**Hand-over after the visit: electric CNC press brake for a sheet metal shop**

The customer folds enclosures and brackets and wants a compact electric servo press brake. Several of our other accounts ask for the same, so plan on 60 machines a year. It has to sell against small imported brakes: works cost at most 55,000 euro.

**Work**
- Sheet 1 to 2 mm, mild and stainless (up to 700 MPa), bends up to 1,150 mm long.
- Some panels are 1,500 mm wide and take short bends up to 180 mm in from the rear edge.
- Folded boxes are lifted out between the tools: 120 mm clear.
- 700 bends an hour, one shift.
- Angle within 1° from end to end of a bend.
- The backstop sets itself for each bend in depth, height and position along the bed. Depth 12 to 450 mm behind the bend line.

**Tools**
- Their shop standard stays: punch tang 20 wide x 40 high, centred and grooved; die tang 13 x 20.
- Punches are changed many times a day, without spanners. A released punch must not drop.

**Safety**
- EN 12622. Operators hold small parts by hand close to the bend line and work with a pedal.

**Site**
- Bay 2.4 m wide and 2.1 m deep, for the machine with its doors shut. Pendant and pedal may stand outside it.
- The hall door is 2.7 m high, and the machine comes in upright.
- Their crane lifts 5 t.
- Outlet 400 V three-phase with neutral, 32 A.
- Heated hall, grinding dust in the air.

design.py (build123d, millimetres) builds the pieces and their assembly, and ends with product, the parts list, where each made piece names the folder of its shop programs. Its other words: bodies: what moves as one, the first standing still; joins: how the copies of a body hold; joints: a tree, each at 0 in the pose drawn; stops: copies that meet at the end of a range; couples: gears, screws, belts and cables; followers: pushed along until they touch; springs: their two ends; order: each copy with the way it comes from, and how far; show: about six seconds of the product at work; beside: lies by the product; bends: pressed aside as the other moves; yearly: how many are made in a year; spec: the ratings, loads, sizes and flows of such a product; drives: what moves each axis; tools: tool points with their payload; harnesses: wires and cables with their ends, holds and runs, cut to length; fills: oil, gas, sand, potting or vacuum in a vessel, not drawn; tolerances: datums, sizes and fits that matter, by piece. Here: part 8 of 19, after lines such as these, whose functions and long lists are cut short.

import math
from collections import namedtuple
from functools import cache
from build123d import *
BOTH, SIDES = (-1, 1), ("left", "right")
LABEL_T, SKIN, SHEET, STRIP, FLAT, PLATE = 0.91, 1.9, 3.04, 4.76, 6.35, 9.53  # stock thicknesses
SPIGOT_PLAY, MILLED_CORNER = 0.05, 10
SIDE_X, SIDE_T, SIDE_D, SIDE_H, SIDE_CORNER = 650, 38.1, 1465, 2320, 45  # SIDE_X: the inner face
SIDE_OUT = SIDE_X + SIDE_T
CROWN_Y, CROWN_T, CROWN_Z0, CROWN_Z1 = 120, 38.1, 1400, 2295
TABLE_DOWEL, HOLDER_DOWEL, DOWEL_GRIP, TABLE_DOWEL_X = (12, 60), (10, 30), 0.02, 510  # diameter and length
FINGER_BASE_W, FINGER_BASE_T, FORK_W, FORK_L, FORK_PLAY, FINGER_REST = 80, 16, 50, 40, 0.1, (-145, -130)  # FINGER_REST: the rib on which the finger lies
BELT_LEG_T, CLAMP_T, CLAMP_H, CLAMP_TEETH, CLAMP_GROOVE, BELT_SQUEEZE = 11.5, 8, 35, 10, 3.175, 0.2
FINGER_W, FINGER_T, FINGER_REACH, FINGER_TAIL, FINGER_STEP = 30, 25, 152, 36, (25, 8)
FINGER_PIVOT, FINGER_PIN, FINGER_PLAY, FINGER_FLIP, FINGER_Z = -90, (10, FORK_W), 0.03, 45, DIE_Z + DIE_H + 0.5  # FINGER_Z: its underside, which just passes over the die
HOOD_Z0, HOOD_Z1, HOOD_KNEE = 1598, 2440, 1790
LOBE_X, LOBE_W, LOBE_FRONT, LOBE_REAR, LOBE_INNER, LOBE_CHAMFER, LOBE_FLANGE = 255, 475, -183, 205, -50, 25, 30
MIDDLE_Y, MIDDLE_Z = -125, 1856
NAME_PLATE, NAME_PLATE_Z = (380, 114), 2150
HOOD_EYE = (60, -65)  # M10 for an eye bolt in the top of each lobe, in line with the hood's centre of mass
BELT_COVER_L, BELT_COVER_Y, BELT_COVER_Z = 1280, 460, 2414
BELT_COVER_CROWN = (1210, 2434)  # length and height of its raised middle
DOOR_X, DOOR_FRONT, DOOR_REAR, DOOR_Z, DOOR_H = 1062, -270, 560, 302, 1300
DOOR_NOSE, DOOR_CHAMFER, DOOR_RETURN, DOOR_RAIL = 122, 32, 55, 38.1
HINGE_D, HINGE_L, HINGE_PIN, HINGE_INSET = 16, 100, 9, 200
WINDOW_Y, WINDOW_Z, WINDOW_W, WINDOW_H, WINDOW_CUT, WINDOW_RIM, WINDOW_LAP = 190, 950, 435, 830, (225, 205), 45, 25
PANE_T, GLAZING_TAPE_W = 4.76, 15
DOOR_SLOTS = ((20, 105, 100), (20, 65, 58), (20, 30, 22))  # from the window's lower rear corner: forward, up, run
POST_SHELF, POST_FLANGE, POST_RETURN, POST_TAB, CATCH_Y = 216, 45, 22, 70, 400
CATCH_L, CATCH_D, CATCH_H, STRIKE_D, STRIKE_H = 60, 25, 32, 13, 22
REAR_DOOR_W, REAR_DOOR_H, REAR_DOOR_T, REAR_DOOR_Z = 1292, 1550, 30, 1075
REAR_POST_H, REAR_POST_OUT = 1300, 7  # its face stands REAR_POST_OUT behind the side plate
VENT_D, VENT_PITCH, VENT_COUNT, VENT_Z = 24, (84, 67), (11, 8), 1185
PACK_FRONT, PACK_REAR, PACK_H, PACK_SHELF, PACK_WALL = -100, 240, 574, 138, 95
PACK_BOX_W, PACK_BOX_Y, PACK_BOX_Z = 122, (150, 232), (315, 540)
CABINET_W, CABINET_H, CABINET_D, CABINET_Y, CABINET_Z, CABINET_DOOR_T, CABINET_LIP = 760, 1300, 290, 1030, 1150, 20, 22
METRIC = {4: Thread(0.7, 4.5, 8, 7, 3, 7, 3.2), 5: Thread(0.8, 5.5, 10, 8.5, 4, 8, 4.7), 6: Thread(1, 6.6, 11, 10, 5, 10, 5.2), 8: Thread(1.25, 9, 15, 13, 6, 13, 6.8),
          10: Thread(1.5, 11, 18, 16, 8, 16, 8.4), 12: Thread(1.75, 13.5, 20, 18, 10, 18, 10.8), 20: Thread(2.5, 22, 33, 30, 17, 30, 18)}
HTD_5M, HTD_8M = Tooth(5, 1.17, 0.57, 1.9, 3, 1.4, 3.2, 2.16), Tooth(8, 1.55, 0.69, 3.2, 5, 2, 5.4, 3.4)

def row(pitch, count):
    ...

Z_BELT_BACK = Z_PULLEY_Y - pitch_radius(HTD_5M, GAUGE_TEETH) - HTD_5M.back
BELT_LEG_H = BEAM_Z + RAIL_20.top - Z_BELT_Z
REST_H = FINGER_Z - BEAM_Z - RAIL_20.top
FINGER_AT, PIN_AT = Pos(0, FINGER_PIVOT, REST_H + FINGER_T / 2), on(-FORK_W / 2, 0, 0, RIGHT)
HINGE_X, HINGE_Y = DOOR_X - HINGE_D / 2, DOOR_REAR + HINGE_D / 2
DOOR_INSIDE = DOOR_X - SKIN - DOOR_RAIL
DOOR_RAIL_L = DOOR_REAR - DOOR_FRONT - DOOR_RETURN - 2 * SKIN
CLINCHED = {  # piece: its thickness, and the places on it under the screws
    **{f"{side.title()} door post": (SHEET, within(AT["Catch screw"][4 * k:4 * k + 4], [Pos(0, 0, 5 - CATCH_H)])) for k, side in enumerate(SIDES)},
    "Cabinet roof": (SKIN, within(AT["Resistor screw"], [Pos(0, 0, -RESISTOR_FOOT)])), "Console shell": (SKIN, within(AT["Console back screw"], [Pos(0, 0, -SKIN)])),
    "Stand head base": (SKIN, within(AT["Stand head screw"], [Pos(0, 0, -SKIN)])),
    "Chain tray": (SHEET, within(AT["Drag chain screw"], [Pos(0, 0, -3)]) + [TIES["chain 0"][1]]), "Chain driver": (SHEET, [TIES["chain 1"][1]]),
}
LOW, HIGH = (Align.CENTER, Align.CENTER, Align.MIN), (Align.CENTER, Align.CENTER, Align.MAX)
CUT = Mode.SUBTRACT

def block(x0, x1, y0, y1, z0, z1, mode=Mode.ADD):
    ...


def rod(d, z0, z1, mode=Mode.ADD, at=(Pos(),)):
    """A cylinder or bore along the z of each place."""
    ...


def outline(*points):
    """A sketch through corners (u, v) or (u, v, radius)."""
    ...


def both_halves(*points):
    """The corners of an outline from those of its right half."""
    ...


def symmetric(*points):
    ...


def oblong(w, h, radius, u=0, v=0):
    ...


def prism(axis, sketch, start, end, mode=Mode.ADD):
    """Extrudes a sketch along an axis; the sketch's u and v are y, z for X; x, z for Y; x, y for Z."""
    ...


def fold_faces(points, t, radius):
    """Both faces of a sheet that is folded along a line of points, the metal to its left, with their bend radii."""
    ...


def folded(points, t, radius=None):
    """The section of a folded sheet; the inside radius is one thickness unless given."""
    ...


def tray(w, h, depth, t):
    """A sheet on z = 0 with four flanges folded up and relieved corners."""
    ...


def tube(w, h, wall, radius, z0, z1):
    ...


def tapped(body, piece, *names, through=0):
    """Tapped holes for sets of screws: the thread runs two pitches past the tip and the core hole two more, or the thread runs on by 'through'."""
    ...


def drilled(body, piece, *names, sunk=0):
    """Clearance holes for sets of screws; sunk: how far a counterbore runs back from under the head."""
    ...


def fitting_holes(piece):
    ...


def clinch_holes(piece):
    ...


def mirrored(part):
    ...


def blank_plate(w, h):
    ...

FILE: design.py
def make_finger_base():
    cheeks = [FINGER_PIVOT + y for y in row(FORK_L, 2)]
    with BuildPart() as base:
        Box(FINGER_BASE_W, 2 * Z_BELT_BACK, FINGER_BASE_T, align=LOW)
        block(-FORK_W / 2, FORK_W / 2, FINGER_REST[0], 0, 0, FINGER_BASE_T)
        fillet(base.edges().filter_by(lambda e: e.is_interior), MILLED_CORNER)
        block(-FORK_W / 2, FORK_W / 2, *FINGER_REST, 0, REST_H)
        for s in BOTH:
            block(s * (FINGER_W + FORK_PLAY) / 2, s * FORK_W / 2, *cheeks, 0, REST_H + FINGER_T)
        rod(FINGER_PIN[0] - DOWEL_GRIP, 0, FORK_W, CUT, [FINGER_AT * PIN_AT])
        drilled(base, "Finger base", "Finger base screw", sunk=6)
        drilled(base, "Finger base", "Belt leg screw")
    return base.part


def make_finger():
    """Its fork holds it sideways. A rising flange flips it up until its bevelled tail meets the base, and it falls back on its rest."""
    half, flip, step = FINGER_T / 2, math.radians(FINGER_FLIP), FINGER_STEP[0] - FINGER_REACH
    heel = (REST_H + half - FINGER_BASE_T - half * math.cos(flip)) / math.sin(flip)
    with BuildPart() as finger:
        prism("X", outline((-FINGER_REACH, -half), (heel, -half), (FINGER_TAIL, (FINGER_TAIL - heel) * math.tan(flip) - half), (FINGER_TAIL, half), (-FINGER_REACH, half)), -FINGER_W / 2, FINGER_W / 2)
        block(-FINGER_W, FINGER_W, -FINGER_REACH, step, FINGER_STEP[1] - half, half, CUT)  # step that carries long sheets
        rod(FINGER_PIN[0] + FINGER_PLAY, 0, FORK_W, CUT, [PIN_AT])
    return finger.part


def make_belt_leg():
    with BuildPart() as leg:
        block(-38, 38, 0, BELT_LEG_T, -CLAMP_H / 2, BELT_LEG_H)
        tapped(leg, "Belt leg", "Belt leg screw")
        tapped(leg, "Belt leg", "Belt clamp screw", through=5)
    return leg.part


def make_belt_clamp():
    """Clamp plate HTD 5M: its grooves take the belt's teeth, and its screws press the belt's back on the leg."""
    half, land = (CLAMP_TEETH + 1) * HTD_5M.pitch / 2 - CLAMP_GROOVE / 2, BELT_SQUEEZE - HTD_5M.back - HTD_5M.land
    with BuildPart() as clamp:
        block(-half, half, -CLAMP_T, land, -CLAMP_H / 2, CLAMP_H / 2)
        with Locations(*[(x, land, 0) for x in row(HTD_5M.pitch, CLAMP_TEETH)]):
            Box(CLAMP_GROOVE, 2 * HTD_5M.depth, CLAMP_H, mode=CUT)
        drilled(clamp, "Belt clamp", "Belt clamp screw")
    return clamp.part


# ================================================================ hood and doors
LOBE_LINE = [(0, LOBE_INNER), (0, LOBE_FRONT + LOBE_CHAMFER), (LOBE_CHAMFER, LOBE_FRONT), (LOBE_W - LOBE_CHAMFER, LOBE_FRONT), (LOBE_W, LOBE_FRONT + LOBE_CHAMFER), (LOBE_W, LOBE_REAR),
             (SIDE_OUT + SKIN - LOBE_X, LOBE_REAR), (SIDE_OUT + SKIN - LOBE_X, LOBE_REAR + LOBE_FLANGE)]


def make_right_hood_lobe():
    knee, chin, facet = HOOD_KNEE - HOOD_Z0, LOBE_FRONT + LOBE_CHAMFER, LOBE_CHAMFER * math.sqrt(2)
    half, front = LOBE_W / 2, LOBE_W / 2 - LOBE_CHAMFER
    with BuildPart() as flap:  # the lower front leans back, and widens as the chamfers run out; its seams are welded and ground
        prism("X", folded([(LOBE_FRONT, knee + 10), (LOBE_FRONT, knee), (chin, 0)], SKIN), 0, LOBE_W)
        prism("Y", Pos(half, 0) * symmetric((half - 3.2, 0), (front - 0.2, knee - 4), (front - 2, knee - 2), (front - 2, knee + 10)), LOBE_FRONT - 1, 0, Mode.INTERSECT)
    with BuildPart() as lobe:
        prism("Z", folded(LOBE_LINE, SKIN), 0, HOOD_Z1 - HOOD_Z0)
        block(half - front, half + front, LOBE_FRONT, LOBE_FRONT + 2 * SKIN, 0, knee + 4, CUT)
        run_out = outline((SKIN, 0), (facet + 5, 0), (facet + 5, knee + 4), (facet - SKIN, knee + 4), (facet - SKIN, knee))
        for s in BOTH:
            extrude(Plane((half + s * half, chin, 0), x_dir=(-s, -1, 0), z_dir=(-1, s, 0)) * run_out, amount=4 * SKIN, both=True, mode=CUT)
        add(flap.part)
        drilled(lobe, "Right hood lobe", "Hood screw")
    return lobe.part


def make_left_hood_lobe():
    return mirrored(make_right_hood_lobe())


def make_lobe_top():
    with BuildPart() as top:
        prism("Z", outline((0, LOBE_INNER), *fold_faces(LOBE_LINE, SKIN, SKIN)[1][:6], (0, LOBE_REAR - SKIN)), -SKIN / 2, SKIN / 2)
        rod(METRIC[10].clear, -SKIN, SKIN, CUT, [Pos(*HOOD_EYE, 0)])
    return top.part


def make_hood_middle():
    h = HOOD_Z1 - MIDDLE_Z
    with BuildPart() as middle:
        prism("X", folded([(LOBE_REAR - SKIN - MIDDLE_Y, h), (0, h), (0, 0), (LOBE_INNER - MIDDLE_Y, 0)], SKIN), -LOBE_X, LOBE_X)
    return middle.part


def make_name_plate():
    return blank_plate(*NAME_PLATE)


def make_belt_cover():
    eave, front, half, bend = BELT_COVER_Z - CROWN_Z1, LOBE_REAR + 1 - BELT_COVER_Y, BELT_COVER_L / 2, 2 * SKIN + 0.5
    ridge, h = BELT_COVER_CROWN[0] / 2, BELT_COVER_CROWN[1] - CROWN_Z1
    with BuildPart() as cover:
        prism("X", folded([(28, SKIN), (0, SKIN), (0, h), (front, h)], SKIN), bend - ridge, ridge - bend)
        prism("Y", folded(both_halves((half, 0), (half, eave), (ridge, h)), SKIN), front, -bend)
        prism("Y", symmetric((half, 2 * bend), (half, eave - bend), (ridge - bend, h - bend)), -SKIN, 0)  # the back reaches on across the ends
        drilled(cover, "Belt cover", "Belt cover screw")
    return cover.part


DOOR_LINE = [(-DOOR_NOSE, DOOR_RETURN), (-DOOR_NOSE, 0), (-DOOR_CHAMFER, 0), (0, DOOR_CHAMFER), (0, DOOR_REAR - DOOR_FRONT), (-SKIN - DOOR_RAIL, DOOR_REAR - DOOR_FRONT)]


def make_right_door():
    skin = HINGE_D / 2
    (front, rear), (low, high) = ([middle + e for e in row(size, 2)] for middle, size in ((WINDOW_Y - HINGE_Y, WINDOW_W), (WINDOW_Z - DOOR_Z, WINDOW_H)))
    slant = math.atan2(WINDOW_CUT[1], WINDOW_CUT[0])
    with BuildPart() as door:
        prism("Z", folded([(x + skin, y + DOOR_FRONT - HINGE_Y) for x, y in DOOR_LINE], SKIN), 0, DOOR_H)
        prism("X", outline((front, low, 10), (rear - WINDOW_CUT[0], low, 10), (rear, low + WINDOW_CUT[1], 10), (rear, high, 10), (front, high, 10)), 0, skin, CUT)
        with BuildSketch(Plane.YZ):
            for forward, up, run in DOOR_SLOTS:
                with Locations((rear - forward - run / 2, low + up - run / 2 * math.tan(slant))):
                    SlotCenterToCenter(run / math.cos(slant), 6, rotation=math.degrees(slant))
        extrude(amount=skin, mode=CUT)
        drilled(door, "Right door", "Door handle screw")
    return door.part


def make_left_door():
    return mirrored(make_right_door())


def make_door_rail():
    with BuildPart() as rail:
        tube(DOOR_RAIL, DOOR_RAIL, SKIN, 2 * SKIN, 0, DOOR_RAIL_L)
    return rail.part


def make_strike_pad():
    with BuildPart() as pad:
        prism("Z", oblong(CATCH_L, STRIKE_H, 3), 0, STRIP)
        tapped(pad, "Strike pad", "Strike screw", through=1)
    return pad.part


def make_door_cap():
    with BuildPart() as cap:
        prism("Z", outline(*fold_faces(DOOR_LINE, SKIN, SKIN)[1][:4], (-SKIN, DOOR_RETURN)), -SKIN / 2, SKIN / 2)
    return cap.part


def make_window_pane():
    with BuildPart() as pane:
        prism("Z", oblong(WINDOW_W + 2 * WINDOW_LAP, WINDOW_H + 2 * WINDOW_LAP, 8), 0, PANE_T)
    return pane.part


def make_glazing_tape():
    with BuildPart() as tape:  # squeezed between pane and frame
        for lap, mode in ((WINDOW_LAP + GLAZING_TAPE_W, Mode.ADD), (WINDOW_LAP - GLAZING_TAPE_W, CUT)):
            prism("Z", oblong(WINDOW_W + lap, WINDOW_H + lap, 5), PANE_T, FLAT, mode)
    return tape.part


def make_window_seat():
    with BuildPart() as seat:
        prism("Z", oblong(WINDOW_W + 2 * WINDOW_RIM, WINDOW_H + 2 * WINDOW_RIM, 8), 0, FLAT)
        prism("Z", oblong(WINDOW_W + 2 * WINDOW_LAP + 0.8, WINDOW_H + 2 * WINDOW_LAP + 1.2, 6), 0, FLAT, CUT)  # the pane has room to grow
        tapped(seat, "Window seat", "Window screw", through=1)
    return seat.part


def make_window_frame():
    with BuildPart() as frame:
        prism("Z", oblong(WINDOW_W + 2 * WINDOW_RIM, WINDOW_H + 2 * WINDOW_RIM, 8), 0, SKIN)
        prism("Z", oblong(WINDOW_W, WINDOW_H, 10), 0, SKIN, CUT)
        drilled(frame, "Window frame", "Window screw")
    return frame.part


def door_post(side, name):
    """The rear wall of a side guard. A return stiffens its hinge edge, against which the open door lies, and a shelf at each end braces it from the side plate."""
    half, bend, shelf, edge = DOOR_H / 2, 2 * SHEET + 1, DOOR_INSIDE - SIDE_OUT - 4, side * (DOOR_X + 2 + 2 * SHEET - SIDE_OUT)
    with BuildPart() as post:
        prism("X", folded([(-POST_SHELF, -half), (SHEET, -half), (SHEET, half), (-POST_SHELF, half)], SHEET), side * 25, side * shelf)
        prism("Z", folded([(0, POST_FLANGE), (0, 0), (edge, 0), (edge, POST_RETURN)][::side], SHEET), bend - half, half - bend)
        for s in BOTH:
            prism("Y", folded([(side * 25, s * half), (0, s * half), (0, s * (half - POST_FLANGE))][::side * s], SHEET), -POST_SHELF, POST_TAB - POST_SHELF)
        drilled(post, name, "Door post screw")
        clinch_holes(name)
        fitting_holes(name)
    return post.part


def make_left_door_post():
    return door_post(-1, "Left door post")


def make_right_door_post():
    return door_post(1, "Right door post")


def make_rear_door_post():
    """An angle that carries the hinges clear of the side plate's cut edge; the door is lined up with its catch and switch on the screws."""
    with BuildPart() as post:
        prism("Z", folded([(SHEET, -POST_FLANGE), (SHEET, 0), (-SIDE_T, 0)], SHEET), -REAR_POST_H / 2, REAR_POST_H / 2)
        drilled(post, "Rear door post", "Door post screw")
    return post.part


def make_rear_door():
    with BuildPart() as door:
        tray(REAR_DOOR_W, REAR_DOOR_H, REAR_DOOR_T, SKIN)
        for y in row(500, 2):  # the strike and the actuator pass the flange
            block(-REAR_DOOR_W / 2, 2 * SKIN + 1 - REAR_DOOR_W / 2, y - 35, y + 35, 0, REAR_DOOR_T, CUT)
        with BuildSketch():
            with Locations((0, VENT_Z - REAR_DOOR_Z)):
                for less in (0, 1):  # staggered rows
                    with GridLocations(*VENT_PITCH, VENT_COUNT[0] - less, VENT_COUNT[1] - less):
                        Circle(VENT_D / 2)
        extrude(amount=SKIN, mode=CUT)
        drilled(door, "Rear door", "Rear handle screw")
    return door.part


# ================================================================ power pack bracket and cabinet
def make_pack_bracket():
    bend = 2.5 * STRIP
    with BuildPart() as bracket:
        prism("Y", folded([(-PACK_SHELF, -STRIP), (0, -STRIP), (0, PACK_H)], STRIP), PACK_FRONT, PACK_REAR - bend)
        prism("Z", folded([(0, 0), (0, PACK_REAR), (-PACK_WALL, PACK_REAR)], STRIP), PACK_BOX_Z[0], PACK_H)
        drilled(bracket, "Pack bracket", "Pack bracket screw", "Valve block screw", "Pack box screw")
        fitting_holes("Pack bracket")
    return bracket.part


CABINET_LINE = both_halves((-CABINET_W / 2 + CABINET_LIP, CABINET_D), (-CABINET_W / 2, CABINET_D), (-CABINET_W / 2, 0))


def cabinet_end(name):
    """Floor or roof: it fits into the folded body, and its lip closes the frame on which the door's seal lies."""
    lip, relief = CABINET_W / 2 - CABINET_LIP - 0.3, CABINET_D - 3 * SKIN
    with BuildPart() as plate:
        prism("Y", outline(*fold_faces(CABINET_LINE, SKIN, SKIN)[1]), 0, SKIN)
        block(-lip - SKIN, lip + SKIN, 0, SKIN, relief, CABINET_D, CUT)
        prism("X", folded([(CABINET_LIP, CABINET_D), (0, CABINET_D), (0, relief)], SKIN), -lip, lip)
        fitting_holes(name)
        if name in CLINCHED:
            clinch_holes(name)
    return plate.part


def make_cabinet_floor():
    return cabinet_end("Cabinet floor")


def make_cabinet_roof():
    return cabinet_end("Cabinet roof")
